**Soccer humanoid, teen size: product brief**

**Who and why**
- University robotics groups need a two-legged robot, about the size of a small child, for their own soccer and walking experiments. They build, repair and alter it themselves.
- It walks, finds a ball by camera, kicks it, lies down and gets up unaided.
- Volume: 20 robots a year.

**Targets**
- Standing height 0.8 to 1.1 m, arms down.
- Mass at most 12 kg with battery, so that one person can lift it.
- 30 minutes of mixed play on one battery.
- Stands on one leg with the knee bent 45°, for as long as an experiment needs.
- Carries 0.2 kg on each hand. It need not grip.
- Turns its camera at least 80° to each side and 50° down without moving the body.
- Reports the load under each foot and where its centre lies.

**Use and safety**
- Indoors, dry, on flat carpet.
- It falls often, forwards and backwards, from standing. The electronics must survive.
- One switch on the robot takes the power from all joints while the computer stays on.
- The battery is changed without tools or opening covers, with the computer running.
- Any joint drive can be replaced with hand tools, without re-machining the parts around it.

**Must fit**
- The groups' computer board: 100 x 72 mm, holes 94 x 66 mm apart, 12 V, 10 W, USB.

**Maker**
- A small robotics workshop with printers, machine tools, a welding bench and an electronics bench. Its usual suppliers do castings, mouldings, composites, sheet metal, extrusions, rubber, circuit boards and standard parts.

The designer's answer:

## What one bent leg asks for

I design for 10 kg, or 98 N. The thigh is 156 mm long between axes and the shin 161 mm. With the knee bent 45°, half of it taken up at the ankle, the shin leans 25.3°. The weight over the ankle then passes 161 x sin 25.3° = 69 mm behind the knee: 98 N x 0.069 m = 6.8 N m, held continuously. This decides the leg drive and the height. At 1.1 m, legs a fifth longer would ask 8.1 N m. I stay near 0.91 m and take a bus servo with 7.5 N m continuous and 15 N m peak.

Other cases are a 3 g landing on one foot (294 N), kneeling down hard, and falls on the chest and the back.

## Twenty axes from three servos

Each leg has six axes, so that it can place and turn its foot freely. Each arm has three and the neck two. Fourteen leg servos drive the legs and shoulder pitch, two arm servos the shoulder roll, and four small ones the elbows and neck. Motor, reducer, output bearings, encoder and driver come as one unit.

| Axis | Holding need | Continuous / peak, N m |
|---|---|---|
| Hip yaw | turning friction, to be tested | 6 / 6 |
| Hip roll | about 6.1 N m on one leg: trunk, head and arms, 5.3 kg at 58 mm, and the free leg, 2.7 kg at 116 mm | 7.5 / 12 |
| Hip pitch | trunk leaned 20°, about 4.4 N m | 7.5 / 12 |
| Knee | 6.8 N m | 7.5 / 15 |
| Ankle pitch | weight up to 76 mm ahead of the ankle | 7.5 / 12 |
| Ankle roll | 98 N x 62 mm to the sole's outer edge = 6.1 N m | 7.5 / 10 |
| Shoulder pitch | straight arm, 2.4 N m | 7.5 / 12 |
| Shoulder roll | the same, 2.4 N m | 3 / 6 |
| Elbow | about 1 N m; 4 N m for a second when getting up | 2.5 / 5 |
| Neck pan, tilt | under 0.5 N m | 1.5 / 1.5 |

The arm figure is 0.2 kg at 434 mm plus an estimated 0.8 kg of arm at 200 mm.

## Choices that shape the legs

| Choice | Taken | Rejected, and why |
|---|---|---|
| Knee drive | one leg servo | two small servos in parallel: 2 x 2.5 = 5 N m continuous, under 6.8 |
| Leg joints | a post on the servo's middle hub | a 3 mm fork over both horns: at the hip it would leave 2 mm of the 5 mm beside the horn, where 4.5 mm cables pass |
| Ankle | crossing axes, roll servo on the heel | stacked servos: two housings of 21.5 mm radius put the axes at least 43 mm apart |
| Frame | cut and folded sheet | moulded shells: each tool would make only 20 to 80 pieces a year |
| Battery | 18.5 V, 4 Ah | 3 Ah: 85% of 55.5 Wh at 125 W lasts 23 minutes |

## Posts that survive a servo change

Each post straddles a 16 mm square hub with two 5 mm cheeks. At 15 N m each cheek carries 15 / 0.016 = 940 N. Two 3 mm coiled spring pins take it, at 940 / (2 x 3 x 5) = 31 MPa in the holes. The pins give a little, so they fit a replacement servo's holes without reaming. Two M3 screws only hold the cheeks shut.

At the hip, the yaw servo hangs in the pelvis plate. A fork and a rail carry the roll servo behind the hip, and a post brings its motion forward to the pitch servo in the thigh. Roll and pitch therefore cross.

## A foot that weighs

The ankle pitch servo lies in the shin. A long post joins its hub to the roll servo on the heel, and two links run forward to a pin in a 6801 bearing. The foot is held at two places about 180 mm apart, so 12 N m of pitch becomes a pair of 67 N forces. The bearing floats lengthwise; the heel servo locates the foot.

Four 500 N load cells join each deck to its sole. Even a 294 N landing on one cell stays within its rating. The deck's tabs stand 1.5 mm off the sole, so they bypass no load.

## Trunk, battery and falls

Four pillars carry the chest past the two circuit boards, which hold only themselves. The battery slides in from the right under a folded hood, behind a gate with two captive thumb screws. Its plug is reached from the same open side. A bench supply is to keep the computer running meanwhile.

In a backward fall, two rubber blocks standing 13 to 16 mm proud of the back cover land first. I estimate 29 J and 3 kN a block. They press on the side walls' rear flanges, 16 mm inside the walls: 48 N m, or about 400 MPa over a flange's 116 mm, twice its yield. Even with the rear frame's help the flanges bend, so they need gussets. In a forward fall with the head level, the chest is about 55 mm ahead of the camera lens. Nodded fully down, the head would land first, so the controller must raise it when the gyro shows a fall. At 300° a second, 60° takes 0.2 s; even a free drop from 0.9 m takes 0.43 s. Noses on the shin plates back the knee covers, so kneeling does not load the covers' standoffs.

A webbing strap behind the neck is the hold for one hand. Pulled up, it opens about 30 mm above its screws round a hand 80 mm wide. At three times the estimated weight, 320 N, each end pulls about 215 N on an M2.5 screw: 34 MPa in the side wall's 2.5 mm thread. It lies 17 mm inside the rubber blocks' faces, and they give 11 mm in a fall.

## Materials and processes at 20 a year

| Pieces | Material | Process and what it asks |
|---|---|---|
| Brackets, forks, trunk, covers | aluminium 5052-H32, 1 to 3 mm | laser-cut, mostly folded; bend radii at least the thickness, forks 0.2 mm a side wider than their servos |
| Leg plates, pelvis, links, frames | aluminium 6061-T6, 2 to 6 mm | laser-cut flat |
| Hip rail | aluminium 7075-T6, 6 mm | laser-cut, nose bevelled by milling |
| Posts, ankle upright | aluminium 6061-T6 | milled; slot roots with rounded corners |
| Hip fork | aluminium 6061-T6 | sawn from extruded angle, milled |
| Pilots, neck hub, rods, pillars | aluminium 6061-T6 | turned |
| Ankle pin; heel shim | stainless steel 303; 304 | turned; laser-cut |
| Sole pads, bumpers; battery pad | rubber; foam | cut from sheet |
| Two boards | FR4 | reflow assembly |

Bought parts include servos, load cells, computer, camera, battery, switches, bearings, clips, a carrying strap and six 40 mm fans, one on each leg's hip pitch, knee and ankle pitch servo.

## Cables across moving joints

A servo draws 0.4 A per N m. Each leg has three feeds on 10 A fuses: hip yaw with knee, 8.4 A; hip roll with pitch, 9.6 A; the ankle, 8.8 A. The feeds pass hip and knee near their axes, inside the covers, and are clipped or tied on both sides of each joint. The servo switch drops the relays of both servo rails; the computer has its own rail.

## Building and servicing

Pelvis first, then the legs, trunk, battery, arms and head. Each leg is built complete and offered up to its hip tray. Cables are plugged in before the cover over them goes on. Removing the screwed covers exposes the servos.

## Check against the brief

| Target | Verdict |
|---|---|
| Height 0.8 to 1.1 m | met: 911 mm with the head level, 916 mm at most as it nods |
| At most 12 kg | met by estimate: I design for 10 kg and estimate 10.9 kg; to be weighed, and the covers lightened if it is over |
| 30 minutes | not shown: 85% of 74 Wh gives 30 minutes only if the mean is the estimated 125 W; hard walking at 150 W gives 25; to be tested, with a larger pack if it falls short |
| One leg, knee at 45° | not shown: of 7.5 N m, the knee takes 6.8 at 10 kg and 7.4 at the estimated 10.9 kg, and hip roll 6.1; with the weight 20 mm ahead of the ankle, the knee would take 5.2; heating to be tested |
| 0.2 kg on each hand | met by calculation: 2.4 of 3 N m |
| Camera 80° aside, 50° down | met: 90° and 60° |
| Load under each foot | met: four cells a foot give the load by their sum and its centre by their shares |
| Joint stop, computer on | met: it drops both servo rails' relays, not the computer's rail |
| Battery change | not shown: the bench supply's jack isn't in the model yet, and must be reachable with the covers on |
| Drive replacement | to be tested: pins in hubs and flanges drive out, but those in the horns of the hip yaw, hip roll and heel servos end in blind holes, so these joints must be pried apart until jacking holes are added; a new heel servo also needs its shim chosen |
| Computer board | met: standoffs at 94 x 66 mm, 12 V at 2 A, and USB |
| Finding the ball, walking and kicking | to be tested on carpet |
| Falls | not shown: the rear flanges need gussets, and the blow on the chest's 1.2 mm front, which has no rubber, must be worked out; then to be tested |
| Getting up | to be tested: it rises from its knees, as the elbows are too weak for a full push-up |

These limits and open points remain:
- The servos have no brakes, so the robot sinks when stopped, and could trap a hand or topple onto someone. One hand must therefore bear the weight by the strap behind the neck while the other works the servo switch, 139 mm below. Held there, the robot leans forward as it sinks. The groups must be asked whether that will do, or brakes are needed.
- The whole weight on the sole's front edge, 135 mm ahead of the ankle, would ask 14.4 N m at 10.9 kg of a 12 N m axis. The gait must therefore keep the load's centre, as the cells report it, within 110 mm of the ankle: 11.8 N m at 10.9 kg.
- The load cells have no overload stop. What a fall puts on one must be worked out against its safe 750 N, and a stop added if it is more.
- Beyond about 20° of hip yaw the other leg must turn along, and beyond 95° of knee the toes must rise.

design.py (build123d, millimetres) builds the pieces and their assembly, and ends with product, the parts list, where each made piece names the folder of its shop programs. Part 1 of 4:

FILE: design.py
"""Teen-size soccer humanoid: 20 bus servos in a frame of folded aluminium sheet."""

import math
from functools import cache

from build123d import *


# ---- Sheet and holes
THIN, COVER, SHEET = 1.2, 1.5, 2  # gauges
WALL, PLATE, BAR = 2.5, 3, 6
PLATE_BEND = 4  # inside radius in 3 mm plate; thinner sheet bends at its own thickness
M25, M25_CLEAR = 2.5, 2.7
M3, M3_CLEAR = 3, 3.2
M4, M4_CLEAR = 4, 4.3
SLOT_PLAY = 0.9  # each way, where a screw joins two folded pieces across the trunk's height
SUNK_D = 5.6  # ISO 10642 M2.5 head
CLINCH_D = 4.2  # self-clinching standoffs and nuts
SPARE_D = 2.2
PILOT_PLAY, PILOT_SLIP = 0.1, 0.04  # fits
PRESS, LEAD_IN = 0.04, 0.4
EDGE_BREAK = 0.3  # brushed on the sheet pieces that are too large for the tumbler
# A folded fork is 0.4 +-0.3 wider than its servo. Its screws spring both legs in alike: 110 N a screw on the stiffest, the hip tray.
FORK_PLAY = 0.2  # a side
# Coiled spring pins go into plain drilled holes of their own size. They bend to holes that are 0.1 out of line, and stay tight in a new servo.
PIN_CORE = 0.6  # their bore, as a share of that size
GROMMET_HOLE, GROMMET_LIP, GROMMET_BORE = 13, 1.5, 3.2  # the hole passes a plug
BUS_D, LIGHT_D = 4.5, 3  # cables
POWER_D, LEAD_D = 5, 1.5
FAN_LEAD_D, FAN_LEAD_PITCH = 1.2, 1.8
CLIP_T, CLIP_W, CLIP_NECK = 1, 6, 6.9  # P-clips; a nylon one has a screw of its own, which holds nothing else
LOOM_R, LOOM_D = 2.6, 9.8  # three bus cables in one clip
TIE_T, TIE_W, TIE_SLOT = 1, 2.5, (2, 4)

# ---- Skeleton
LEG_X, YAW_Z = 58, 461.5
HIP_Y, HIP_Z = -12, 375
THIGH_Y, THIGH_Z = 19, -155  # knee from hip
SHIN_Y, SHIN_Z = 8, -161  # ankle from knee
KNEE_Y, KNEE_Z = HIP_Y + THIGH_Y, HIP_Z + THIGH_Z
ANKLE_Y, ANKLE_Z = KNEE_Y + SHIN_Y, KNEE_Z + SHIN_Z
HIP_LEAN, KNEE_LEAN, ANKLE_LEAN = 16, 38, 140  # servo tails, forward from straight down
SHOULDER_X, SHOULDER_Y, SHOULDER_Z = 124, 20, 701
ELBOW_Y, ELBOW_Z = -25, -191  # elbow from shoulder
NECK_Y, NECK_Z = -21, 772
ARM_OUT, ELBOW_BENT, HEAD_UP = {1: 31.5, -1: 19}, {1: 53, -1: 54}, 8.5
SIDES = {1: "left", -1: "right"}
UP, DOWN = (0, 0, 1), (0, 0, -1)
FRONT, REAR = (0, -1, 0), (0, 1, 0)

# ---- Leg servo: axis along z, tail along x; the lettering of its case is left off
LEG_HORN_Z, LEG_HORN_D = 30, 34
LEG_RING_R, LEG_PILOT_D, LEG_PILOT_DEEP = 14, 12, 5
INNER_RING_R, HORN_DOWEL, HORN_DOWEL_DEEP = 11.5, 2.5, 5.5
LEG_CAP_Z, LEG_CAP_R, LEG_CAP_TAIL = 25.4, 21.5, 57
LEG_FLANGE_Z, LEG_FLANGE_T = 23, 3
LEG_FLANGE_R, LEG_FLANGE_Y, LEG_FLANGE_TAIL = 23.5, 28, 65
LEG_ROW_X, LEG_ROW_Y = (0, 25, 51), 25
FLANGE_DOWEL_X, FLANGE_DOWEL = (12, 56.5), 2
LEG_SEAM_Z, CASE_SEAM, CAP_SCREW_X = 15, 0.4, 51.5
LEG_TAIL_X, LEG_TAIL_Y, LEG_LUG_DEEP = 61.5, 12.5, 5
LEG_GAP, LEG_GAP_X = 16, 16
NOSE_NOTCH, NOSE_NOTCH_AT = (1.6, 7), (115, 245)  # in the flanges' rims: depth and width, and their angles from the tail
PANEL_RIB_X = 31  # across the panel round the sockets
LEG_SHAFT_D, LEG_HORN_T = 16, 7
CRADLE_EDGE = LEG_CAP_R + 0.3  # of what lies on a flange
HUB, HUB_LONG, HUB_CORNER = 16, 14, 1  # square hub between the cheeks
HUB_SCREW, HUB_DOWEL_AT, HUB_DOWEL = 4, 5, 3  # its holes
LEG_SOCKET_X, LEG_SOCKET_Z, LEG_MOTOR_TAIL = 40, 8, 60

# ---- Arm servo and small servo
ARM_HORN_Z, ARM_CASE_Z = 26, 23
ARM_CASE_R, ARM_CASE_Y, ARM_TAIL = 17, 18, 48
ARM_SCREW_X, ARM_SCREW_Z = (24, 42), 14
SMALL_HORN_Z, SMALL_CASE_Z = 22.5, 19.5
SMALL_CASE_R, SMALL_FLANGE_Y, SMALL_TAIL = 14, 19.5, 42
SMALL_ROW_X, SMALL_ROW_Y, SMALL_SOCKET_X = (18, 38), 16.8, 28
SMALL_HORN_D, SMALL_HORN_T = 22, 5
SMALL_RING_R, SMALL_PILOT_D, SMALL_PILOT_DEEP = 8, 8, 4
SMALL_GAP, SMALL_SHAFT_D = 6, 11
SMALL_BLEND, SMALL_CAP = 0.8, 3.2  # the rims, and the seam under each cap
SMALL_PANEL, SMALL_PANEL_SEAM = (20, 22), -5  # round each socket
SMALL_LUG_X, SMALL_LUG = 9, (4, 5, 4)  # beside the horns
PLUG_W, PLUG_H = 8, 7  # four-pole plug of 3 mm pitch
PLUG_IN, PLUG_OUT = 7, 4

# ---- Posts and pilots
KNEE_POST, SHORT_POST = 37, 41
LONG_POST, HIP_POST = 53, 59
POST_WIDE, POST_DISC = 22, 4
CLEVIS_WIDE, CLEVIS_TOP, CLEVIS_ROOT = 26, 12, 1.5  # between the servo's cheeks
CLEVIS_DEEP = HUB + 0.3  # the root stands off the hub, so that only the pins place the post
POST_BOSS, POST_BORE = 4.5, 6
POST_BOSS_D, CLEVIS_PLAY = LEG_PILOT_D - PILOT_SLIP, 0.05
LEG_PILOT_LONG, SMALL_PILOT_LONG, CENTRE_TAPPED = 9, 8, 9
ROLL_Y = HIP_Y + HIP_POST + PLATE + LEG_HORN_Z
HEEL_Y = ANKLE_Y + LONG_POST + LEG_HORN_Z

# ---- Foot: origin on the floor under the middle of the sole
FOOT_X, FOOT_Y = 70, -6
PAD, SOLE_W, SOLE_FLAT = 1, 100, 228
LIP_R, LIP_ANGLE, LIP_W = 40, 68, 50
SOLE_HOLE, SOLE_PITCH, SOLE_GRID = 12.5, (19.3, 21), (5, 11)
DECK_Z, DECK_W = 25, 84
DECK_L, DECK_HOLE, DECK_PITCH = 264, 13, (24.5, 26.3)
DECK_ROW, DECK_ROWS = -114, 8
DECK_RELIEF = 3  # wide and deep, beside each tab
CELL_Z, CELL_H = 14, 8  # load cell
CELL_T, CELL_PITCH, TAB_L = 6, 8, 16
CELL_BOSS, CELL_RELIEF, CELL_FLEXURE = 6.5, 0.5, 5  # only the ends touch the tabs
# All of the load goes through the cells: 105 MPa in a cell's webs at its 500 N. The deck's tabs stay off the sole up to 600 N on the forefoot, six times the weight.
TAB_GAP = 1.5
DECK_TAB_Y, SOLE_TAB_Y = 108, 89
GUARD_TAB_Y, SOLE_RAIL_Y, SOLE_RAIL_Z = 70, (56, 112), 10
DECK_TAB_X, SOLE_TAB_X = DECK_W / 2 + PLATE_BEND, SOLE_W / 2 + SHEET  # inner faces
AMP_Y, AMP_SIZE, AMP_PITCH = 30, (34, 20, 7), 24.5  # bridge amplifier
HEEL_SPAN, HEEL_SCREW_X, HEEL_SCREW_Z = (-8, 60), (2, 27), 14
# The heel bracket is too stiff to spring. Its front leg lies on the servo, and a shim, chosen from 0.1 to 0.7, fills the gap at the rear one.
HEEL_SHIM, SHIM_PIN_HOLE = 2 * FORK_PLAY, 2.4
UPRIGHT_Y, UPRIGHT_T = -85, 7
UPRIGHT_R, UPRIGHT_W, UPRIGHT_TOE = 14.5, 39, 15
UPRIGHT_TOE_R, UPRIGHT_SCREW = 4, (13, -9)
BEARING_BORE, BEARING_D = 12, 21  # 6801
BEARING_W, BEARING_RING, BEARING_SHOULDER = 5, 14.9, 18.5
BEARING_SEAT, BEARING_FLOAT = BEARING_D + 0.01, 0.5  # H7: the outer ring floats, and the heel servo locates the foot
PIN_SEAT, PIN_COLLAR = 4, 1
PIN_COLLAR_D, PIN_BORE = 14.5, 9
CROSS_Y = UPRIGHT_Y - PIN_COLLAR - BAR - ANKLE_Y  # front face, from the ankle
CROSS_HALF, CROSS_TOP = 20.5, 12
CROSS_ARM, CROSS_SCREW_Z = (-13, -2), (-10.1, -4.9)
LINK_R = 18

# ---- Shin and thigh: origins on the knee and hip axes
FAN, FAN_T = 40, 10  # 40 mm fan, on tapping screws
FAN_PITCH, FAN_HOLE, FAN_SCREW = 32, 3.3, 4.2
GUARD, FAN_GAP = 1, 1
GUARD_X = LEG_FLANGE_TAIL + FAN_GAP + FAN_T + GUARD
GUARD_W, GUARD_HOLE, GUARD_PITCH = 44, 3, 4.2
ROD_D, ROD_AT, ROD_TAPPED = 6, (66, 29), 8
SHIN_STANDOFF, THIGH_STANDOFF = 16, 12  # clinch standoffs
SHIN_SCREWS = ((9, -67), (29, -67), (11, -97), (31, -97))
THIGH_SCREWS = ((-25, -89), (35, -103), (33, -42))  # every clinch is 6.3 or more from an edge
# The shin plates' noses take the knee's load off the cover: 150 N each at 3 g. The cover's holes are wide, so it is pushed onto them and then screwed.
SHIN_NOSE = (6, 18)
# Cable ties on the leg plates: y, z, the cables' slope back from straight down, and how many lie side by side.
TIES = {"Loom tie": (22.5, -60, 0, 3), "Pair tie": (11, -55, 25, 2), "Plate tie": (25, -106, 105, 1)}  # on the thigh, the shin and the ankle
HIP_LOOP, HIP_LOOP_R = (7, -22), 19  # the three feeds bend round this point, over 140 long; 100 degrees of hip take 126
HORN_LANE = (LEG_HORN_Z + LEG_FLANGE_Z + THIGH_STANDOFF) / 2  # midway between horn and thigh cover
SHIN_WAY, THIGH_SLOTS = ((20, -82), 21), ((-4, 3), -94, 11)
SHIN_SPARE, THIGH_SPARE = (-23, -82), (16, -2)
LEG_COVER_R, PORT_D = 6, 8
SHIN_FRONT, SHIN_RAKE = (-62, -4), 10.8
SHIN_SIDE = ((-70, 26.5), (35, 26.5, 33), (45, -160, 6), (8, -180, 55), (-46, -157, 42), (-48, -84, 18), (-90, -81))
SHIN_PORTS, SHIN_VENT = (25, (0.5, -60)), (59, 20.5, -40.5)
THIGH_FRONT, THIGH_RAKE = (-42, 0), 2.5
THIGH_SIDE = ((-54, 14), (37, 14, 12), (42, -115.5, 10), (-24, -115.5, 14), (-40, -81, 6), (-54, -79))
THIGH_PORTS, THIGH_VENT = (20.3, (-5, -70)), (54, 21, -54)
THIGH_FLOOR_Y, THIGH_FLOOR_Z, KNEE_FLANGE = (-19, 41.5), THIGH_Z + KNEE_POST, 15
KNEE_SCREWS = [(y, THIGH_FLOOR_Z + 10) for y in (-12, 8, 28)]

# ---- Hip and pelvis
FORK_T, FORK_R = 4, 18
FORK_SPARE_Z, FORK_SPARE_X = -24, 12
RAIL_W, RAIL_TAIL, TRAY_SCREWS = 32, 117, (12, 17.5)  # the tail is the hip's skid in a backward fall
RAIL_Z = YAW_Z - LEG_HORN_Z - FORK_T - BAR
# With the bevels under the rail's nose, the thigh swings 94 degrees forward at 15 degrees of roll.
RAIL_BEVEL, RAIL_LAND, RAIL_NOSE = 3.5, 3.5, 9
RAIL_BLEND, RAIL_RECESS = 5, 1.3
# Two spring pins through rail and fork into the horn take the yaw torque: 260 N each at 6 N m, 32 MPa in the rail's holes.
RAIL_PIN_SUNK = 2.7  # their ends lie inside the bevels
TRAY_SPAN, TRAY_WINDOW, TRAY_SPARE = (-20, 60), (18, 56, 34), (5, 33)
RAIL_CLIPS, ROLL_CLIP = {"Loom clip": (79, REAR), "Bus clip": (111, FRONT)}, (-19, 12)  # their screws: along the rail, and in the roll angle's front
PELVIS_Z = YAW_Z + LEG_FLANGE_Z
PELVIS_HALF = ((48, -48, 4), (48, -31, 4), (88, -31, 22), (88, 72, 6))
PELVIS_WINDOW, CENTRE_D, CENTRE_RING_R = (28, 26, 42), 12, 13
PELVIS_CLIP = (70.5, 68)
BRIDGE_HALF, BRIDGE_Y, BRIDGE_ROWS = 36.2, (-14, 62), (0, 51)
SADDLE_Z, SADDLE_RISE = PELVIS_Z + PLATE, 8
SADDLE_FLAT, SADDLE_HALF, SADDLE_Y = 20, 52, (-45, 68)
SADDLE_SCREWS = (15, (-41, -14, 21, 62))
WAIST_X, WAIST_FOOT = 47, 15
WAIST_POST, WAIST_PITCH, WAIST_FIRST = 12, 28, -38
WAIST_POSTS, WAIST_SCREW_X = 4, 38
WAIST_Z, FLOOR_Z = SADDLE_Z + SADDLE_RISE + WALL, 536.5

# ---- Trunk
FLOOR_W, FLOOR_TOP, FLOOR_SCREW = 120, FLOOR_Z + WALL, (50, 547)
BATTERY, BATTERY_Y = (118, 104, 22), -7  # 5S pack
FLOOR_RECESS = 0.4  # keeps the sunk screws off the pack
PACK_LEADS = 33  # where its leads leave the end face
# The pack slides in from the right, under a hood. The gate pushes it into a foam pad on the floor's lip.
BAY_X, BATTERY_PAD, PAD_SQUEEZE, PAD_SIZE = 59.5, 4, 1.2, (60, 18)
HOOD_HALF, HOOD_PLAY, HOOD_FOOT, HOOD_SCREW = 50, 0.5, (30, 9.5), (22, 6.2)
GATE_X, GATE_FOOT = BAY_X - BATTERY_PAD + PAD_SQUEEZE - BATTERY[0], 521  # inner face
GATE_TAB, GATE_SCREW_PITCH, GATE_SCREW_Z, THUMB_NOTCH = 18, 40, 527.5, 50
THUMB_LONG, THUMB_NECK = 8, (2, 3.5)  # the neck turns free in the gate's thread, so the screws stay in the gate
TIE_Z = 604
BATTERY_TOP = FLOOR_TOP + BATTERY[2]
PILLAR_D, PILLAR_X, PILLAR_Y = 8, 48, (-66, 56)
PILLAR_TAPPED, PILLAR_HOLE, DRIVER_WAY = 14, PILLAR_D + 1, 7  # the boards stand clear of the pillars
BOARD_W, BOARD_Y = 112, (-74, 64)
BOARD_T, SPACER_X = 1.6, 37
SPACERS, SPACER_AF, HEADROOM = (30, 11), 5.5, 50
SPACER_TAPPED, SPACER_STUD = 8, 6
BREAKOUT_AT, BREAKOUT_PINS = (50, 22), 16  # two rows of spare holes in the lower board
BREAKOUT_D, BREAKOUT_PITCH = 1, 2.54
MAIN_FUSES, FUSE_PEG = ((0, -10), (-2, -40)), 2.4  # their holders' pegs
PORT_X, PORT_FIRST, BUS_PITCH, BUS_SOCKET = 28.5, 1, 11.25, (9.8, 8.6, 10)
PORT_Y = {branch: PORT_FIRST + k * BUS_PITCH for k, branch in enumerate(("shoulder", "arm", "yaw", "ankle", "hip"))}
HEAD_PORT, LINK_PORT, HEAT_PORT = (PORT_X, PORT_FIRST - BUS_PITCH), (0, BOARD_Y[0] + 6.5), (-49.5, -41)
# The XT90 plug pulls straight out of the open right side, with 11 free for a finger on each flank.
BATTERY_PORT, BATTERY_POLES, BATTERY_PIN = (-13.3, -24.5), 10.9, 3.8
XT90, XT90_SOCKET, XT90_NOSE, XT90_GRIP = (20.9, 10.3), (-2.6, 24.6), 10, 20  # section; the socket's ends, from its pins; the plug
SWITCH_PORT, COMPUTER_PORT, USB_PORT = (7, 58), (0, 49.5), (22, BOARD_Y[1] - 4)
# The main switch has a JST VH plug and the stop a JST XH, so neither fits the other's header.
SWITCH_PLUGS = {1: (3.96, 16.5), -1: (2.5, 10)}  # pitch and mated height
CONTROL_Z = FLOOR_TOP + SPACERS[0]
POWER_Z = CONTROL_Z + BOARD_T + SPACERS[1]
SHELF_Z = POWER_Z + BOARD_T + HEADROOM
WALL_X, WALL_Z, WALL_FLANGE = 79, (620, 736), 19  # inner face
FRONT_Y, REAR_Y = -79, 75
FRAME_TOP, FRAME_R, FRAME_WINDOW = 741, 20, (59.5, 725)
FRAME_SCREW_X, FRAME_SCREW_Z = 66.8, (728.5, 706.5, 684.5, 662.5, 640.5)
TOP_SCREW_X, TOP_SCREW_Z = (21.5, 43.5), 730
SHELF_SCREW_Z, SHELF_SCREW_Y = 624, (-60, 30)
BRACE_H, BRACE_OUT, BRACE_KNEES = 20, 14, (38, 58)
TOP_SPINE, TOP_BAR, TOP_HALF = 21, 24, 50
TRUNK_X, TRUNK_R, TRUNK_TOP = WALL_X + WALL + THIN, 21, 748.5
CHEST_AT, CHEST_RAKE, CHEST_SCREWS = (-117, 664), 18.5, ((40, 0), (53.5, -117))
BACK_AT, BACK_RAKE = (95, 524), 5
TRUNK_HEM, TRUNK_WAIST = (54, 523), (59.5, 549)
CHEST_SIDE = ((-135, 660), (-103, 677, 22), (-91, TRUNK_TOP, 14))
BACK_SIDE = ((125, 692), (103, 700, 15), (84, TRUNK_TOP, 22))
CHEST_SIDE_SCREWS = ((-25, 708), (-22, 664), (-33, SHELF_SCREW_Z), (0, SHELF_SCREW_Z))
BACK_SIDE_SCREWS = ((58, 708), (56, SHELF_SCREW_Z))
SHELL_HOLES = ((-42, 743.5), (-9, 743.5), (47, 743.5), (-90, 716))
WALL_SPARES = [(y, 731) for y in (-34, -6, 22, 50)]
SIDE_SLOT = ((SHOULDER_Y + 7, 638.5), 24, 6)
NECK_SLOT, NECK_SLOT_Y = (30, 10), (-63, -46, 36)
COMPUTER, COMPUTER_PITCH = (100, 72), (94, 66)  # Pico-ITX
COMPUTER_Z, COMPUTER_STANDOFF, PORT_PITCH = 660, 6, 20
SPEAKER_D, SPEAKER_PITCH, SPEAKER_Y = 36, 44, -52
SWITCH_CUTOUT, SWITCH_X, SWITCH_Y, SWITCH_Z = (19.2, 12.9), 13, 96.5, 590  # two rockers: main switch and stop
SWITCH_PANEL, SWITCH_ARM, SWITCH_SCREW_X = (28, 12), (18, 570), 12  # their bracket; the back cover only frames them
SWITCH_WINDOW, LOOM_SCREW_X = (51, 19), 26.5
# Two blocks of NBR, 80 Shore A, stand through the back cover. They take a backward fall of 29 J in 11 mm, at 3 kN each, into the side walls.
BUMPER_X, BUMPER_T, BUMPER_WINDOW = 54, 20, (643, 690)
BUMPER_SIDE = ((REAR_Y + SHEET, 645), (122, 647, 4), (122, 683, 4), (REAR_Y + SHEET, 697))
NECK_CLIP, NECK_STANDOFF = (13.5, 52), 12  # under the top plate
# The carrying strap hangs on the rear frame's top corner screws: 215 N each at three times the weight.
STRAP_W, STRAP_R, STRAP_HALF = 16, 8, ((-74, 0), (-54, 0), (-40, 26))  # its path: x, and y from the rear frame

# ---- Arm: origins on the shoulder roll and elbow axes
SHOULDER_MID = WALL_X - LEG_FLANGE_Z
SHOULDER_FORK, SHOULDER_FORK_R = SHOULDER_X - SHOULDER_MID - LEG_HORN_Z, 20
SHOULDER_BEND = 4.6  # room for two strokes of the brake
UPPER_TOP, UPPER_HALF = -17, 22
UPPER_FOOT, UPPER_FOOT_SCREW = 13, (11.5, 14)
ELBOW_DECK, ELBOW_SPAN = 23, (-15, 47)
UPPER_END = ELBOW_Z + ELBOW_DECK
UPPER_STANDOFF, UPPER_SCREWS = 14, (17, (-78, -135))
UPPER_DEEP, UPPER_COVER_Z = 39, (-5, -170)
UPPER_NOTCH, UPPER_HEM, UPPER_PORTS = -25, -137, (12, -21)
FORE_STANDOFF, FORE_SCREWS = 6, (12.5, (-50, -120))
FORE_HALF, FORE_FOOT, FORE_FOOT_SCREW = 18, 18, (10.5, 5)
CLIP_AT = (ARM_SCREW_Z, -ARM_SCREW_X[1])  # P-clip under a screw of the roll servo
FORE_IN = SMALL_HORN_Z + FORK_PLAY
FORE_DEEP, FORE_BACK = 31, 36
FORE_END, FORE_TOP, FORE_WING = -157, -12, -60
ARM_COVER_R, SEAM = 10, 0.3
FORE_FRONT_SIDE = ((-SEAM, FORE_TOP), (-6, FORE_TOP, 6), (-17, -34, 5), (-40, -34), (-40, FORE_END), (-SEAM, FORE_END))
FORE_WING_SIDE = ((SEAM, FORE_TOP), (12, FORE_TOP, 6), (24, 6, 6), (38, 14, 3), (50, 14, 4), (50, -44, 4))
FORE_SPARES = ((15, -18), (24, -6))
WRIST_Z, HAND_W = -163, 49
HAND_DEEP, HAND_LONG = 78, 80
HAND_WINDOW, HAND_ROW_X = (28, 17, 21.5), -17
HAND_ROW_PITCH, HAND_SCREW_Y = 10, 30
HAND_CROSS, PALM_SLOT, PALM_FLANGE = (62, 11, 38), (58, 14, 24), 12

# ---- Neck and head: the head's origin is on the tilt axis
NECK_HUB, NECK_HUB_BORE, NECK_FORK_R = 4, 5, 17
NECK_WINDOW_X, NECK_WINDOW = 14, (5, 22)
PAN_Z = FRAME_TOP - WALL - SMALL_CASE_Z
NECK_BASE = PAN_Z + SMALL_HORN_Z + NECK_HUB - NECK_Z
HEAD_W, HEAD_Y, HEAD_Z = 100, (-36, 44), (47, 139)
HEAD_WINDOW, HEAD_WINDOW_PITCH, HEAD_WINDOW_Z = (23, 26), (33, 38), 91
CHEEK_BACK, CHEEK_FOOT, CHEEK_PORTS = 30, 4, ((0, 36), (-12, 26), (11, 26))
CHEEK_SPARES = ((-24, 42), (-24, 24), (24, 42), (24, 24))
FACE_Y, FACE_Z, BROW_H = HEAD_Y[0] - COVER, (24.5, 121), 30
BROW_SCREW, BROW_SLOT_X, BROW_TAB = (12, 117), 34, (-28, (99, 115))
FACE_HALF, LENS_D = 22.5, 26
LENS_Z, CAMERA_SCREWS = 39.5, (19, (61, 69))
CAMERA_DEEP, CAMERA_SIDE_SCREW = 14, (-27, 34)
LEDGE_X, LEDGE_Y = (HEAD_W / 2 + SMALL_CASE_Z) / 2, sum(HEAD_Y) / 2
LEDGE_HOLES = [(LEDGE_X + i * 5, LEDGE_Y + k * 11) for k in (3, 1, -1, -3) for i in (-1, 1)]  # the first is tapped for a cable clip


# ---- Sketching aids


class Outline(BaseSketchObject):
    """A polygon of corners (x, y) or (x, y, radius)."""

    def __init__(self, *corners, mode=Mode.ADD):
        points, arcs = [Vector(*c[:2]) for c in corners], []
        for k, corner in enumerate(corners):
            here, radius = points[k], corner[2] if len(corner) > 2 else 0
            back, on = (points[k - 1] - here).normalized(), (points[(k + 1) % len(points)] - here).normalized()
            half = math.radians(back.get_angle(on)) / 2
            run = radius / math.tan(half)
            crown = here + (back + on).normalized() * (radius / math.sin(half) - radius) if radius else None
            arcs.append((here + back * run, crown, here + on * run))
        edges = []
        for arc, after in zip(arcs, arcs[1:] + arcs[:1]):
            if arc[1] is not None:
                edges.append(Edge.make_three_point_arc(*arc))
            if (after[0] - arc[2]).length > 1e-6:
                edges.append(Edge.make_line(arc[2], after[0]))
        face = Face(Wire(edges))
        super().__init__(face if face.normal_at().Z > 0 else -face, mode=mode)


class Strip(Outline):
    """The section of a folded sheet of thickness t, which lies to the left of the path; r is the inside radius."""

    def __init__(self, *path, t, r=None):
        points, near, far = [Vector(*p) for p in path], [], []
        ways = [(b - a).normalized() for a, b in zip(points, points[1:])]
        for point, come, go in zip(points, ways[:1] + ways, ways + ways[-1:]):
            turn = come.cross(go).Z
            radii = (0, 0) if abs(turn) < 1e-9 else ((r or t) + t, r or t)[:: 1 if turn > 0 else -1]
            other = point + Vector(0, 0, 1).cross(come + go) * (t / (1 + come.dot(go)))
            near.append((point.X, point.Y, radii[0]))
            far.append((other.X, other.Y, radii[1]))
        super().__init__(*near, *far[::-1])


def pairs(x, ys):
    return [(s * x, y) for y in ys for s in (1, -1)]


def corners(x, y):
    return pairs(x, (y, -y))


def symmetric(*half):
    return [*half, *((-c[0], *c[1:]) for c in half[::-1])]


def ring(radius, start=0, count=8, centre=(0, 0)):
    turns = [math.radians(start + 360 * k / count) for k in range(count)]
    return [(centre[0] + radius * math.cos(a), centre[1] + radius * math.sin(a)) for a in turns]


def circles(d, points, mode=Mode.SUBTRACT):
    with Locations(*points):
        Circle(d / 2, mode=mode)


def window(x0, x1, y0, y1, r, mode=Mode.SUBTRACT):
    Outline((x0, y0, r), (x1, y0, r), (x1, y1, r), (x0, y1, r), mode=mode)


def holes(plane, d, points, depth=None):
    """Holes from the plane against its normal; without a depth, through all."""
    with Locations(*(plane.location * Pos(*p) for p in points)):
        Hole(d / 2, depth)


def sunk_holes(plane, points, depth, recess=0):
    with Locations(*(plane.location * Pos(*p) for p in points)):
        CounterSinkHole(M25_CLEAR / 2, SUNK_D / 2 + recess, depth, 90)


def break_edges(sheet, t, size):
    """Chamfers the outline and windows of a sheet of thickness t on both faces; a size of 0 leaves the blank as it is cut."""
    if size:
        skins = [face for face in sheet.faces() if face.area > t / 2 * sum(edge.length for edge in face.edges())]
        edges = [edge for face in skins for edge in face.edges()]
        screw_holes = [edge for edge in edges if edge.is_closed and edge.length < math.pi * M4]
        chamfer([edge for edge in edges if edges.count(edge) == 1 and edge not in screw_holes], size)


def upright_slots(points, mode=Mode.SUBTRACT):
    with Locations(*points):
        SlotCenterToCenter(2 * SLOT_PLAY, M25_CLEAR, rotation=90, mode=mode)


def tie_seat(name):
    """In a side view; the cables run along its -y."""
    y, z, slope, _ = TIES[name]
    return Pos(y, z) * Rot(0, 0, slope)


def tie_slots(name):
    with Locations(tie_seat(name)), GridLocations(TIES[name][3] * BUS_D + TIE_SLOT[0], 0, 2, 1):
        RectangleRounded(*TIE_SLOT, 0.5, mode=Mode.SUBTRACT)


LEG_RING = ring(LEG_RING_R, 22.5)
LEG_FOUR = corners(*LEG_RING[0])
INNER_RING = ring(INNER_RING_R)
HORN_DOWELS = INNER_RING[::4]
HUB_SCREWS, HUB_DOWELS = pairs(HUB_SCREW, [0]), [(0, s * HUB_DOWEL_AT) for s in (1, -1)]
SMALL_RING = ring(SMALL_RING_R)
SMALL_FOUR = ring(SMALL_RING_R, 45, 4)
LEG_ROWS = [(x, s * LEG_ROW_Y) for x in LEG_ROW_X for s in (1, -1)]
LEG_CORNERS = LEG_ROWS[:2] + LEG_ROWS[-2:]
FLANGE_DOWELS = [(x, s * LEG_ROW_Y) for x in FLANGE_DOWEL_X for s in (1, -1)]
LEG_TAILS = [(LEG_TAIL_X, s * LEG_TAIL_Y) for s in (1, -1)]
SMALL_ROWS = [(x, s * SMALL_ROW_Y) for x in SMALL_ROW_X for s in (1, -1)]
ARM_ROWS = [(x, s * ARM_SCREW_Z) for x in ARM_SCREW_X for s in (1, -1)]


def leg_horn_holes(at=Location(), mode=Mode.SUBTRACT):
    with Locations(at):
        Circle((LEG_PILOT_D + PILOT_PLAY) / 2, mode=mode)
        circles(M25_CLEAR, LEG_RING, mode)


def small_horn_holes(at=Location(), mode=Mode.SUBTRACT):
    with Locations(at):
        Circle((SMALL_PILOT_D + PILOT_PLAY) / 2, mode=mode)
        circles(M25_CLEAR, SMALL_RING, mode)


def leg_cap(play=0.0, mode=Mode.ADD):
    r, tail = LEG_CAP_R + play, LEG_CAP_TAIL + play
    Outline((-r, -r, r), (tail, -r, 3 + play), (tail, r, 3 + play), (-r, r, r), mode=mode)


def leg_flange(head=LEG_FLANGE_R):
    Circle(head)
    Outline((-4, -LEG_FLANGE_Y, 3), (LEG_FLANGE_TAIL, -LEG_FLANGE_Y, 9), (LEG_FLANGE_TAIL, LEG_FLANGE_Y, 9), (-4, LEG_FLANGE_Y, 3))


def leaning(lean, y=0, z=0):
    """Where a pitch servo lies in a side view."""
    return Pos(y, z) * Rot(0, 0, -90 - lean)


def raked(y, z, rake):
    """The plane of a cover's front through (y, z), leaning back by rake."""
    return Plane((0, y, z), (1, 0, 0), (0, -math.cos(math.radians(rake)), math.sin(math.radians(rake))))


CHEST = raked(*CHEST_AT, -CHEST_RAKE)
BACK = raked(*BACK_AT, BACK_RAKE)


# ---- Bought parts


def sockets(planes):
    for plane in planes:
        extrude(plane * plug_section(), amount=-PLUG_IN, mode=Mode.SUBTRACT)


@cache
def plug_section(grip=0.0):
    side, top = (PLUG_W + grip) / 2, (PLUG_H + grip) / 2
    with BuildSketch() as section:
        Outline(*symmetric((side, -top), (side, top - 1.5), (side - 1.5, top)))
    return section.sketch


LEG_SOCKETS = {(y, z): Plane((LEG_SOCKET_X, y * LEG_CAP_R, z * LEG_SOCKET_Z), (1, 0, 0), (0, y, 0)) for y in (1, -1) for z in (1, -1)}
ARM_SOCKETS = {z: Plane((ARM_TAIL, 0, z * LEG_SOCKET_Z), (0, 1, 0), (1, 0, 0)) for z in (1, -1)}
SMALL_SOCKETS = {y: Plane((SMALL_SOCKET_X, y * SMALL_CASE_R, 0), (1, 0, 0), (0, y, 0)) for y in (1, -1)}
BOTH_ENDS = (Plane.XY, Plane((0, 0, 0), (1, 0, 0), DOWN))
SPACER_ENDS = (Plane.XY.offset(SPACERS[0]), BOTH_ENDS[1])


@cache
def make_bus_plug():
    with BuildPart() as plug:
        extrude(Pos(0, 0, -PLUG_IN) * plug_section(PRESS), amount=PLUG_IN + PLUG_OUT)
    return plug.part


BOARD_SOCKET = Plane.XY.offset(BUS_SOCKET[2])


@cache
def make_bus_socket():  # its pins and catch are left off
    with BuildPart() as socket:
        Box(*BUS_SOCKET, align=(Align.CENTER, Align.CENTER, Align.MIN))
        sockets([BOARD_SOCKET])
    return socket.part


def xt90_section(inset=0.0):
    """Across x, on the board; its bevelled flank keys it."""
    with BuildSketch(Plane.YZ) as section:
        side, low, top = XT90[0] / 2 - inset, inset, XT90[1] - inset
        Outline((-side, low), (side - 2, low), (side, low + 2), (side, top - 2), (side - 2, top), (-side, top))
    return section.sketch


@cache
def make_battery_socket():  # likewise
    back, mouth = XT90_SOCKET
    with BuildPart() as socket:
        extrude(Pos(back, 0, 0) * xt90_section(), amount=mouth - back)
        extrude(Pos(mouth, 0, 0) * xt90_section(1), amount=-XT90_NOSE, mode=Mode.SUBTRACT)
    return socket.part


@cache
def make_battery_plug():
    """In its socket's frame."""
    with BuildPart() as plug:
        extrude(Pos(XT90_SOCKET[1], 0, 0) * xt90_section(1 - PRESS / 2), amount=-XT90_NOSE)
        extrude(Pos(XT90_SOCKET[1], 0, 0) * xt90_section(0.2), amount=XT90_GRIP)
    return plug.part


@cache
def make_leg_servo_case():
    with BuildPart() as case:
        with BuildSketch():
            leg_cap()
        extrude(amount=LEG_CAP_Z, both=True)
        chamfer(case.edges().group_by(Axis.Z)[0] + case.edges().group_by(Axis.Z)[-1], 0.8)
        with BuildPart(mode=Mode.PRIVATE) as flange:
            with BuildSketch():
                leg_flange()
            extrude(amount=-LEG_FLANGE_T)
            chamfer(flange.edges().group_by(Axis.Z)[-1], LEAD_IN)
            with BuildSketch():
                for s in (1, -1):  # cable hooks
                    window(34, 44, s * 22.5, s * 25.5, 1, Mode.ADD)
                    window(38, 44, s * 24, s * 30, 0, Mode.ADD)
                window(LEG_MOTOR_TAIL, LEG_FLANGE_TAIL - 2, -5.5, 5.5, 1, Mode.ADD)
                window(LEG_MOTOR_TAIL + 1, LEG_FLANGE_TAIL + 2, -2.5, 2.5, 0, Mode.ADD)
                circles(FLANGE_DOWEL, FLANGE_DOWELS, Mode.ADD)
                circles(1.8, [(LEG_TAIL_X, s * 19) for s in (1, -1)], Mode.ADD)
                with Locations(*(Rot(0, 0, angle) * Pos(LEG_FLANGE_R, 0) for angle in NOSE_NOTCH_AT)):
                    Rectangle(2 * NOSE_NOTCH[0], NOSE_NOTCH[1])
            extrude(amount=-LEG_FLANGE_T, mode=Mode.SUBTRACT)
        for end in BOTH_ENDS:
            add(end.offset(LEG_FLANGE_Z) * flange.part)
            with BuildSketch(end.offset(LEG_FLANGE_Z)):
                with Locations(*LEG_ROWS, *LEG_TAILS):
                    RectangleRounded(4.8, 5.6, 1)
            extrude(amount=-LEG_LUG_DEEP)
            holes(end.offset(LEG_FLANGE_Z), M25, LEG_ROWS + LEG_TAILS, LEG_LUG_DEEP)
            heads = [(CAP_SCREW_X, s * LEG_TAIL_Y) for s in (1, -1)]
            with BuildSketch(end.offset(LEG_CAP_Z)):  # the cap's screws in their recesses, and the lamp
                circles(5.5, heads, Mode.ADD)
                circles(4.2, heads)
                with Locations(*heads):
                    RegularPolygon(1, 6, major_radius=False)
                circles(2, [(39, LEG_TAIL_Y)], Mode.ADD)
            extrude(amount=-1.2, mode=Mode.SUBTRACT)
            holes(end.offset(LEG_CAP_Z), LEG_HORN_D + 1, [(0, 0)], LEG_CAP_Z - LEG_HORN_Z + LEG_HORN_T + 0.1)
        with BuildSketch():
            window(LEG_CAP_TAIL - 8, LEG_MOTOR_TAIL, -LEG_CAP_R, LEG_CAP_R, 3, Mode.ADD)
        extrude(amount=LEG_FLANGE_Z - LEG_LUG_DEEP - 1, both=True)
        for end in BOTH_ENDS:  # seams between the middle of the case and its caps
            with BuildSketch(end.offset(LEG_SEAM_Z)):
                window(-LEG_FLANGE_R, LEG_FLANGE_TAIL, -LEG_FLANGE_R, LEG_FLANGE_R, 0, Mode.ADD)
                r, tail = LEG_CAP_R - CASE_SEAM, LEG_MOTOR_TAIL - CASE_SEAM
                Outline((-r, -r, r), (tail, -r, 3), (tail, r, 3), (-r, r, r), mode=Mode.SUBTRACT)
            extrude(amount=CASE_SEAM, mode=Mode.SUBTRACT)
        with Locations(*((LEG_CAP_TAIL - 22, y, 0) for y in (LEG_CAP_R, -LEG_CAP_R))):  # panels round the sockets
            Box(26, 2, 2 * LEG_SEAM_Z - 3, mode=Mode.SUBTRACT)
        with Locations(*((PANEL_RIB_X, s * (LEG_CAP_R - 0.5), 0) for s in (1, -1))):
            Box(2, 1, 2 * LEG_SEAM_Z - 3)
        holes(Plane.YZ.rotated((0, 0, 180)).offset(LEG_CAP_R), 1.2, [(0, s * 12) for s in (1, -1)], 2)
        with Locations(*((LEG_MOTOR_TAIL - 1, y, 0) for y in (-7, 7))):
            Box(5, 2, 2 * (LEG_FLANGE_Z - LEG_FLANGE_T))
        with Locations((LEG_GAP_X, 0, 0)):
            Box(50, 50, LEG_GAP, align=(Align.MAX, Align.CENTER, Align.CENTER), mode=Mode.SUBTRACT)
        holes(Plane.XY, LEG_SHAFT_D + 0.1, [(0, 0)])
        sockets(LEG_SOCKETS.values())
    return case.part


def horn(face, d, thick):
    """A disc under the face, with a lead-in for the fork that slides over it."""
    with BuildPart(mode=Mode.PRIVATE) as disc:
        Cylinder(d / 2, thick, align=(Align.CENTER, Align.CENTER, Align.MAX))
        chamfer(disc.edges().sort_by(Axis.Z)[-1], LEAD_IN)
    add(face * disc.part)


@cache
def make_leg_servo_output():
    with BuildPart() as output:
        Box(HUB, HUB, HUB_LONG)
        chamfer(output.edges().filter_by(Axis.Z), HUB_CORNER)
        Cylinder(LEG_SHAFT_D / 2, 2 * LEG_HORN_Z)
        for end in BOTH_ENDS:
            horn(end.offset(LEG_HORN_Z), LEG_HORN_D, LEG_HORN_T)
            holes(end.offset(LEG_HORN_Z), HORN_DOWEL, INNER_RING, HORN_DOWEL_DEEP)
            holes(end.offset(LEG_HORN_Z), M25, LEG_RING, LEG_HORN_T)
            holes(end.offset(LEG_HORN_Z), LEG_PILOT_D, [(0, 0)], LEG_PILOT_DEEP)
            holes(end.offset(LEG_HORN_Z - LEG_PILOT_DEEP), M3, [(0, 0)], CENTRE_TAPPED)
        for d, points in ((M3_CLEAR, HUB_SCREWS), (HUB_DOWEL, HUB_DOWELS)):
            holes(Plane((0, 0, 0), UP, REAR), d, points)
    return output.part


def small_case_body(profile, case_z):
    """With blended rims, and a seam under each cap."""
    with BuildSketch(mode=Mode.PRIVATE) as seam:
        add(profile)
        add(offset(profile, -CASE_SEAM, mode=Mode.PRIVATE), mode=Mode.SUBTRACT)
    with BuildPart(mode=Mode.PRIVATE) as body:
        extrude(profile, amount=case_z, both=True)
        fillet(body.edges().group_by(Axis.Z)[0] + body.edges().group_by(Axis.Z)[-1], SMALL_BLEND)
        for end in BOTH_ENDS:
            extrude(end.offset(case_z - SMALL_CAP) * seam.sketch, amount=CASE_SEAM, mode=Mode.SUBTRACT)
    add(body.part)


def small_case_ends(case_z, horn_z):
    with Locations((SMALL_CASE_R - 2, 0, 0)):
        Box(40, 50, SMALL_GAP, align=(Align.MAX, Align.CENTER, Align.CENTER), mode=Mode.SUBTRACT)
    for end in BOTH_ENDS:
        holes(end.offset(case_z), SMALL_HORN_D + 1, [(0, 0)], case_z - horn_z + SMALL_HORN_T + 0.1)
    holes(Plane.XY, SMALL_SHAFT_D + 0.1, [(0, 0)])


@cache
def make_arm_servo_case():
    with BuildPart() as case:
        with BuildSketch(mode=Mode.PRIVATE) as profile:
            Circle(ARM_CASE_R)
            Outline((0, -ARM_CASE_R), (8, -ARM_CASE_Y), (ARM_TAIL, -ARM_CASE_Y, 2), (ARM_TAIL, ARM_CASE_Y, 2), (8, ARM_CASE_Y), (0, ARM_CASE_R))
        small_case_body(profile.sketch, ARM_CASE_Z)
        small_case_ends(ARM_CASE_Z, ARM_HORN_Z)
        for side in (Plane.XZ, Plane.XZ.rotated((180, 0, 0))):
            holes(side.offset(ARM_CASE_Y), M25, ARM_ROWS, 6)
        sockets(ARM_SOCKETS.values())
    return case.part


@cache
def make_small_servo_case():
    with BuildPart() as case:
        with BuildSketch(mode=Mode.PRIVATE) as profile:
            r = SMALL_CASE_R
            Outline((-r, -r, r), (SMALL_TAIL, -r, 2), (SMALL_TAIL, r, 2), (-r, r, r))
        small_case_body(profile.sketch, SMALL_CASE_Z)
        for end in BOTH_ENDS:
            with BuildSketch(end.offset(SMALL_CASE_Z)):
                window(SMALL_ROW_X[0] - 4, SMALL_TAIL, -SMALL_FLANGE_Y, SMALL_FLANGE_Y, 2, Mode.ADD)
            extrude(amount=-4.5)
        chamfer([e for e in case.edges().filter_by(Axis.X) if abs(abs(e.center().Y) - SMALL_FLANGE_Y) + abs(abs(e.center().Z) - SMALL_CASE_Z) < 0.01], LEAD_IN)
        for end in BOTH_ENDS:
            holes(end.offset(SMALL_CASE_Z), M25, SMALL_ROWS, 4.5)
        for socket in SMALL_SOCKETS.values():
            with BuildSketch(socket):
                Rectangle(*SMALL_PANEL)
            extrude(amount=-CASE_SEAM, mode=Mode.SUBTRACT)
            with BuildSketch(socket), Locations((0, SMALL_PANEL_SEAM)):
                Rectangle(SMALL_PANEL[0], CASE_SEAM)
            extrude(amount=-2 * CASE_SEAM, mode=Mode.SUBTRACT)
        with Locations(*((SMALL_LUG_X, y, z) for y, z in corners(SMALL_CASE_R, SMALL_CASE_Z - SMALL_CAP - SMALL_LUG[2] / 2))):
            Box(*SMALL_LUG)
        small_case_ends(SMALL_CASE_Z, SMALL_HORN_Z)
        sockets(SMALL_SOCKETS.values())
    return case.part


@cache
def make_small_output(horn_z):
    with BuildPart() as output:
        Cylinder(SMALL_SHAFT_D / 2, 2 * horn_z)
        for end in BOTH_ENDS:
            horn(end.offset(horn_z), SMALL_HORN_D, SMALL_HORN_T)
            holes(end.offset(horn_z), M25, SMALL_RING, SMALL_HORN_T)
            holes(end.offset(horn_z), SMALL_PILOT_D, [(0, 0)], SMALL_PILOT_DEEP)
            holes(end.offset(horn_z - SMALL_PILOT_DEEP), M25, [(0, 0)], CENTRE_TAPPED)
    return output.part

@cache
def make_button_screw(d, length):
    """ISO 7380."""
    head, high, key = {M25: (4.7, 1.4, 1.5), M3: (5.7, 1.65, 2), M4: (7.6, 2.2, 2.5)}[d]
    with BuildPart() as screw:
        with BuildSketch(Plane.XZ):
            Outline((0, -length), (d / 2, -length), (d / 2, 0), (head / 2, 0), (head / 2, 0.2), (head * 0.42, high * 0.6), (head * 0.22, high), (0, high))
        revolve(axis=Axis.Z)
        with BuildSketch(Plane.XY.offset(high)):
            RegularPolygon(key / 2, 6, major_radius=False)
        extrude(amount=-1, mode=Mode.SUBTRACT)
    return screw.part


@cache
def make_sunk_screw(length):
    """ISO 10642 M2.5."""
    with BuildPart() as screw:
        with BuildSketch(Plane.XZ):
            Outline((0, -length), (M25 / 2, -length), (M25 / 2, (M25 - SUNK_D) / 2), (SUNK_D / 2, 0), (0, 0))
        revolve(axis=Axis.Z)
        with BuildSketch():
            RegularPolygon(0.75, 6, major_radius=False)
        extrude(amount=-1, mode=Mode.SUBTRACT)
    return screw.part


@cache
def make_standoff(length):
    with BuildPart() as standoff:
        with BuildSketch():
            Circle(CLINCH_D / 2)
            Circle(M25 / 2, mode=Mode.SUBTRACT)
        extrude(amount=length)
    return standoff.part


@cache
def make_spacer():
    with BuildPart() as spacer:
        with BuildSketch():
            RegularPolygon(SPACER_AF / 2, 6, major_radius=False)
        extrude(amount=SPACERS[0])
        for face in SPACER_ENDS:
            holes(face, M3, [(0, 0)], SPACER_TAPPED)
    return spacer.part


@cache
def make_stud_spacer():
    with BuildPart() as spacer:
        with BuildSketch():
            RegularPolygon(SPACER_AF / 2, 6, major_radius=False)
        extrude(amount=SPACERS[1])
        Cylinder(M3 / 2, SPACER_STUD, align=(Align.CENTER, Align.CENTER, Align.MAX))
        holes(Plane.XY.offset(SPACERS[1]), M3, [(0, 0)], SPACER_STUD)
    return spacer.part


@cache
def make_spring_pin(d, length):
    """ISO 8750, as it sits in its holes."""
    with BuildPart() as pin:
        Cylinder((d + PRESS) / 2, length, align=(Align.CENTER, Align.CENTER, Align.MIN))
        chamfer(pin.edges().filter_by(GeomType.CIRCLE), d / 10)
        holes(Plane.XY, PIN_CORE * d, [(0, 0)])
    return pin.part


@cache
def make_thumb_screw():  # its knurl is left off
    with BuildPart() as screw:
        with BuildSketch(Plane.XZ):
            neck, free = THUMB_NECK[0] / 2, -THUMB_NECK[1]
            Outline((0, -THUMB_LONG), (M3 / 2, -THUMB_LONG), (M3 / 2, free), (neck, free), (neck, 0), (6, 0), (6, 5, 0.4), (0, 5))
        revolve(axis=Axis.Z)
    return screw.part


@cache
def make_clinch_nut(d):
    with BuildPart() as nut:
        with BuildSketch(Plane.XZ):
            Outline((d / 2, -0.9), (CLINCH_D / 2, -0.9), (CLINCH_D / 2, 0), (3.15, 0), (3.15, 1.5), (d / 2, 1.5))
        revolve(axis=Axis.Z)
    return nut.part


@cache
def make_cap_screw(d, length):
    """ISO 4762, class 12.9."""
    head, key = {M25: (4.5, 2), M3: (5.5, 2.5)}[d]
    with BuildPart() as screw:
        with BuildSketch(Plane.XZ):
            Outline((0, -length), (d / 2, -length), (d / 2, 0), (head / 2, 0), (head / 2, d, 0.3), (0, d))
        revolve(axis=Axis.Z)
        with BuildSketch(Plane.XY.offset(d)):
            RegularPolygon(key / 2, 6, major_radius=False)
        extrude(amount=-d / 2, mode=Mode.SUBTRACT)
    return screw.part


@cache
def make_fan_screw():
    """Pan-head tapping screw 4.2 x 9.5."""
    with BuildPart() as screw:
        with BuildSketch(Plane.XZ):
            Outline((0, -9.5), (0.4, -9.5), (FAN_SCREW / 2, -6.1), (FAN_SCREW / 2, 0), (4, 0), (4, 2), (2.6, 3.5), (0, 3.5))
        revolve(axis=Axis.Z)
        with BuildSketch(Plane.XY.offset(3.5)):
            Rectangle(4, 1)
            Rectangle(1, 4)
        extrude(amount=-2, mode=Mode.SUBTRACT)
    return screw.part


@cache
def make_pillar_tie():  # round a pillar and the cable beside it; its head is left off
    with BuildPart() as tie:
        with BuildSketch():
            with Locations((LIGHT_D / 2, 0)):
                SlotCenterToCenter(LIGHT_D, PILLAR_D + 2 * TIE_T)
                SlotCenterToCenter(LIGHT_D, PILLAR_D, mode=Mode.SUBTRACT)
        extrude(amount=TIE_W)
    return tie.part


@cache
def make_plate_tie(name):  # through two slots and round the cables that lie on the plate; likewise
    with BuildPart() as tie:
        with BuildSketch(Plane.XZ):
            for grow, mode in ((TIE_T, Mode.ADD), (0, Mode.SUBTRACT)):
                half = TIES[name][3] * BUS_D / 2 + grow
                Outline(*symmetric((half, -SHEET - grow, grow), (half, BUS_D + grow, BUS_D / 2 + grow)), mode=mode)
        extrude(amount=TIE_W / 2, both=True)
    return tie.part


@cache
def make_bearing_ring(bore, outside):
    with BuildPart() as bearing:
        with BuildSketch():
            Circle(outside / 2)
            Circle(bore / 2, mode=Mode.SUBTRACT)
        extrude(amount=BEARING_W)
    return bearing.part


@cache
def make_deck_grommet():  # slit on one side to go on the cable
    hole, bore, low = GROMMET_HOLE / 2, GROMMET_BORE / 2, -PLATE - GROMMET_LIP
    with BuildPart() as grommet:
        with BuildSketch(Plane.XZ):
            Outline((bore, GROMMET_LIP), (bore, low), (hole - 0.5, low), (hole + 0.7, -PLATE), (hole, -PLATE), (hole, 0), (hole + GROMMET_LIP, 0), (hole + GROMMET_LIP, GROMMET_LIP, 1))
        revolve(axis=Axis.Z)
    return grommet.part


CLIPS = {"Cable clip": GROMMET_BORE, "Bus clip": BUS_D, "Loom clip": LOOM_D}


def clip_eye(bore):
    return CLIP_NECK + bore / 2, 0, CLIP_T + bore / 2


@cache
def make_clip(bore):
    reach, _, high = clip_eye(bore)
    with BuildPart() as clip:
        with BuildSketch(Plane.XZ):
            window(-CLIP_W / 2, reach, 0, CLIP_T, 0, Mode.ADD)
            circles(2 * high, [(reach, high)], Mode.ADD)
            circles(bore, [(reach, high)])
        extrude(amount=CLIP_W / 2, both=True)
        holes(Plane.XY, M25_CLEAR, [(0, 0)])
    return clip.part


@cache
def make_neck_grommet():  # slit likewise
    long, wide = NECK_SLOT
    with BuildPart() as grommet:
        for z, high, lip, taper in ((0, GROMMET_LIP, GROMMET_LIP, 0), (0, -WALL, 0, 0), (-WALL, -GROMMET_LIP, 0.7, 35)):
            with BuildSketch(Plane.XY.offset(z)):
                SlotCenterToCenter(long - wide, wide + 2 * lip)
            extrude(amount=high, taper=taper)
        with BuildSketch():
            SlotCenterToCenter(long - wide, LIGHT_D + 1)
        extrude(amount=wide, both=True, mode=Mode.SUBTRACT)
    return grommet.part


FAN_SCREWS = corners(FAN_PITCH / 2, FAN_PITCH / 2)


@cache
def make_fan():  # its impeller is drawn standing
    with BuildPart() as fan:
        with BuildSketch():
            RectangleRounded(FAN, FAN, 3)
            Circle(FAN / 2 - 1, mode=Mode.SUBTRACT)
            Circle(10)
            circles(FAN_HOLE, FAN_SCREWS)
        extrude(amount=-FAN_T)
        with BuildSketch(Plane.XY.offset(-FAN_T)):
            Rectangle(FAN - 1, 2)
            Rectangle(2, FAN - 1)
        extrude(amount=1.5)
        with PolarLocations(13.5, 7), Locations(Pos(0, 0, -4.5) * Rot(35, 0, 0)):
            Box(8.5, 8, 0.8)
    return fan.part


@cache
def make_load_cell():  # its gauges and their seal are left off
    """Origin between the deck end's two screws; the sole end lies toward -y."""
    reach = DECK_TAB_Y - SOLE_TAB_Y
    with BuildPart() as cell:
        with BuildSketch():
            window(-CELL_T, -CELL_RELIEF, -reach - TAB_L / 2, TAB_L / 2, 0, Mode.ADD)
            window(-CELL_T, 0, -CELL_BOSS, TAB_L / 2, 0, Mode.ADD)
            window(-CELL_T, SOLE_TAB_X - DECK_TAB_X, -reach - TAB_L / 2, CELL_BOSS - reach, 0, Mode.ADD)
        extrude(amount=CELL_H / 2, both=True)
        holes(Plane.YZ, M3, CELL_HOLES)
        holes(Plane.YZ, CELL_FLEXURE, [(-reach / 2, 0)])
    return cell.part


CELL_HOLES = [(y + s * CELL_PITCH / 2, 0) for y in (0, SOLE_TAB_Y - DECK_TAB_Y) for s in (1, -1)]


@cache
def make_amplifier():
    with BuildPart() as amplifier:
        Box(*AMP_SIZE, align=(Align.CENTER, Align.CENTER, Align.MAX))
        fillet(amplifier.edges().filter_by(Axis.Z), 2)
        holes(Plane.XY, M25, pairs(AMP_PITCH / 2, [0]))
    return amplifier.part


@cache
def make_battery():
    with BuildPart() as battery:
        Box(*BATTERY, align=(Align.CENTER, Align.CENTER, Align.MIN))
        fillet(battery.edges(), 1.5)
    return battery.part


COMPUTER_HOLES = corners(COMPUTER_PITCH[0] / 2, COMPUTER_PITCH[1] / 2)


@cache
def make_computer():
    with BuildPart() as computer:
        with BuildSketch():
            RectangleRounded(*COMPUTER, 2)
            circles(M25_CLEAR, COMPUTER_HOLES)
        extrude(amount=BOARD_T)
        with Locations(Plane.XY.offset(BOARD_T)):
            with Locations((-12, 0)):  # heat sink
                Box(56, 40, 3, align=(Align.CENTER, Align.CENTER, Align.MIN))
                with GridLocations(6, 0, 10, 1):
                    Box(1.5, 40, 13, align=(Align.CENTER, Align.CENTER, Align.MIN))
            with Locations((32, 0)):  # solid-state drive
                Box(24, 40, 5, align=(Align.CENTER, Align.CENTER, Align.MIN))
            with GridLocations(PORT_PITCH, COMPUTER[1] - 14, 4, 2):  # ports
                Box(14, 14, 8, align=(Align.CENTER, Align.CENTER, Align.MIN))
    return computer.part


@cache
def make_speaker():
    with BuildPart() as speaker:
        with BuildSketch():
            SlotCenterToCenter(SPEAKER_PITCH, 8)
            circles(M25_CLEAR, pairs(SPEAKER_PITCH / 2, [0]))
        extrude(amount=SHEET)
        Cylinder(SPEAKER_D / 2, 10, align=(Align.CENTER, Align.CENTER, Align.MIN))
        with Locations((0, 0, 10)):
            Cone(6, SPEAKER_D / 2 - 2, 4, align=(Align.CENTER, Align.CENTER, Align.MAX), mode=Mode.SUBTRACT)
    return speaker.part


@cache
def make_carrying_strap():  # its steel end plates are left off
    with BuildPart() as strap:
        with BuildSketch():
            Strip(*symmetric(*((x, REAR_Y + SHEET + y) for x, y in STRAP_HALF)), t=SHEET, r=STRAP_R)
        extrude(amount=STRAP_W / 2, both=True)
        holes(Plane.XZ, M25_CLEAR, pairs(FRAME_SCREW_X, [0]))
    return strap.part


@cache
def make_switch():
    with BuildPart() as switch:
        Box(21, 15, 2, align=(Align.CENTER, Align.CENTER, Align.MIN))
        Box(19, 12.7, 11, align=(Align.CENTER, Align.CENTER, Align.MAX))
        with Locations((-3.5, 0, -11), (3.5, 0, -11)):
            Box(0.8, 4.8, 6.1, align=(Align.CENTER, Align.CENTER, Align.MAX))
        with BuildSketch(Plane.XZ):
            Outline((-8.3, 2), (8.3, 2), (8.3, 5), (-8.3, 3))
        extrude(amount=5, both=True)
    return switch.part


@cache
def make_camera():
    with BuildPart() as camera:
        with BuildSketch(Plane.XZ.offset(-FACE_Y + 3)):
            circles(LENS_D, [(0, LENS_Z)], Mode.ADD)
        extrude(amount=-3 - COVER)
        fillet(camera.edges().sort_by(Axis.Y)[0], 2)
        with BuildSketch(Plane.XZ.offset(-HEAD_Y[0])):
            window(-SMALL_CASE_Z, SMALL_CASE_Z, FACE_Z[0] + 1, LENS_Z + LENS_D / 2 + 2, 2, Mode.ADD)
        extrude(amount=-CAMERA_DEEP)
        with BuildSketch(Plane.XZ.offset(-HEAD_Y[0])):
            window(1 - FACE_HALF, FACE_HALF - 1, LENS_Z + LENS_D / 2, CAMERA_SCREWS[1][1] + 4, 2, Mode.ADD)
            circles(M25, pairs(*CAMERA_SCREWS))
        extrude(amount=-PLATE)
        holes(Plane.YZ, M25, [CAMERA_SIDE_SCREW])
    return camera.part


# ---- Turned pieces


def bush(bore, *steps):
    """A turned bush along z from steps of (diameter, length), with a lead-in at each end."""
    edge, z = [], 0
    for d, length in steps:
        edge += [(d / 2, z), (d / 2, z + length)]
        z += length
    first, last = edge[0][0], edge[-1][0]
    with BuildPart() as turned:
        with BuildSketch(Plane.XZ):
            Outline((bore / 2, 0), (first - LEAD_IN, 0), (first, LEAD_IN), *edge[1:-1], (last, z - LEAD_IN), (last - LEAD_IN, z), (bore / 2, z))
        revolve(axis=Axis.Z)
    return turned.part


LEG_PILOT_STEPS = ((LEG_PILOT_D - PILOT_SLIP, LEG_PILOT_LONG),)
SMALL_PILOT_STEPS = ((SMALL_PILOT_D - PILOT_SLIP, SMALL_PILOT_LONG),)
ANKLE_PIN_STEPS = ((BEARING_BORE + PRESS, PIN_SEAT), (PIN_COLLAR_D, PIN_COLLAR), (BEARING_BORE + 0.01, BEARING_W))
NECK_HUB_STEPS = ((SMALL_PILOT_D - PILOT_SLIP, SMALL_PILOT_DEEP - 1), (SMALL_HORN_D, NECK_HUB), (SMALL_PILOT_D - PILOT_SLIP, SHEET))
ROD_STEPS = ((ROD_D, 2 * LEG_FLANGE_Z),)
PILLAR_STEPS = ((PILLAR_D, SHELF_Z - FLOOR_TOP),)


@cache
def make_leg_pilot():
    return bush(M3_CLEAR, *LEG_PILOT_STEPS)


@cache
def make_small_pilot():
    return bush(M25_CLEAR, *SMALL_PILOT_STEPS)


@cache
def make_ankle_pin():
    return bush(PIN_BORE, *ANKLE_PIN_STEPS)


@cache
def make_neck_hub():
    with BuildPart() as hub:
        add(bush(NECK_HUB_BORE, *NECK_HUB_STEPS))
        holes(Plane.XY, M25_CLEAR, SMALL_FOUR)
    return hub.part


def tapped_rod(steps, thread, deep):
    with BuildPart() as rod:
        add(bush(0, *steps))
        for face in (Plane.XY.offset(steps[0][1]), BOTH_ENDS[1]):
            holes(face, thread, [(0, 0)], deep)
    return rod.part


@cache
def make_cross_rod():
    return tapped_rod(ROD_STEPS, M25, ROD_TAPPED)


@cache
def make_trunk_pillar():
    return tapped_rod(PILLAR_STEPS, M4, PILLAR_TAPPED)
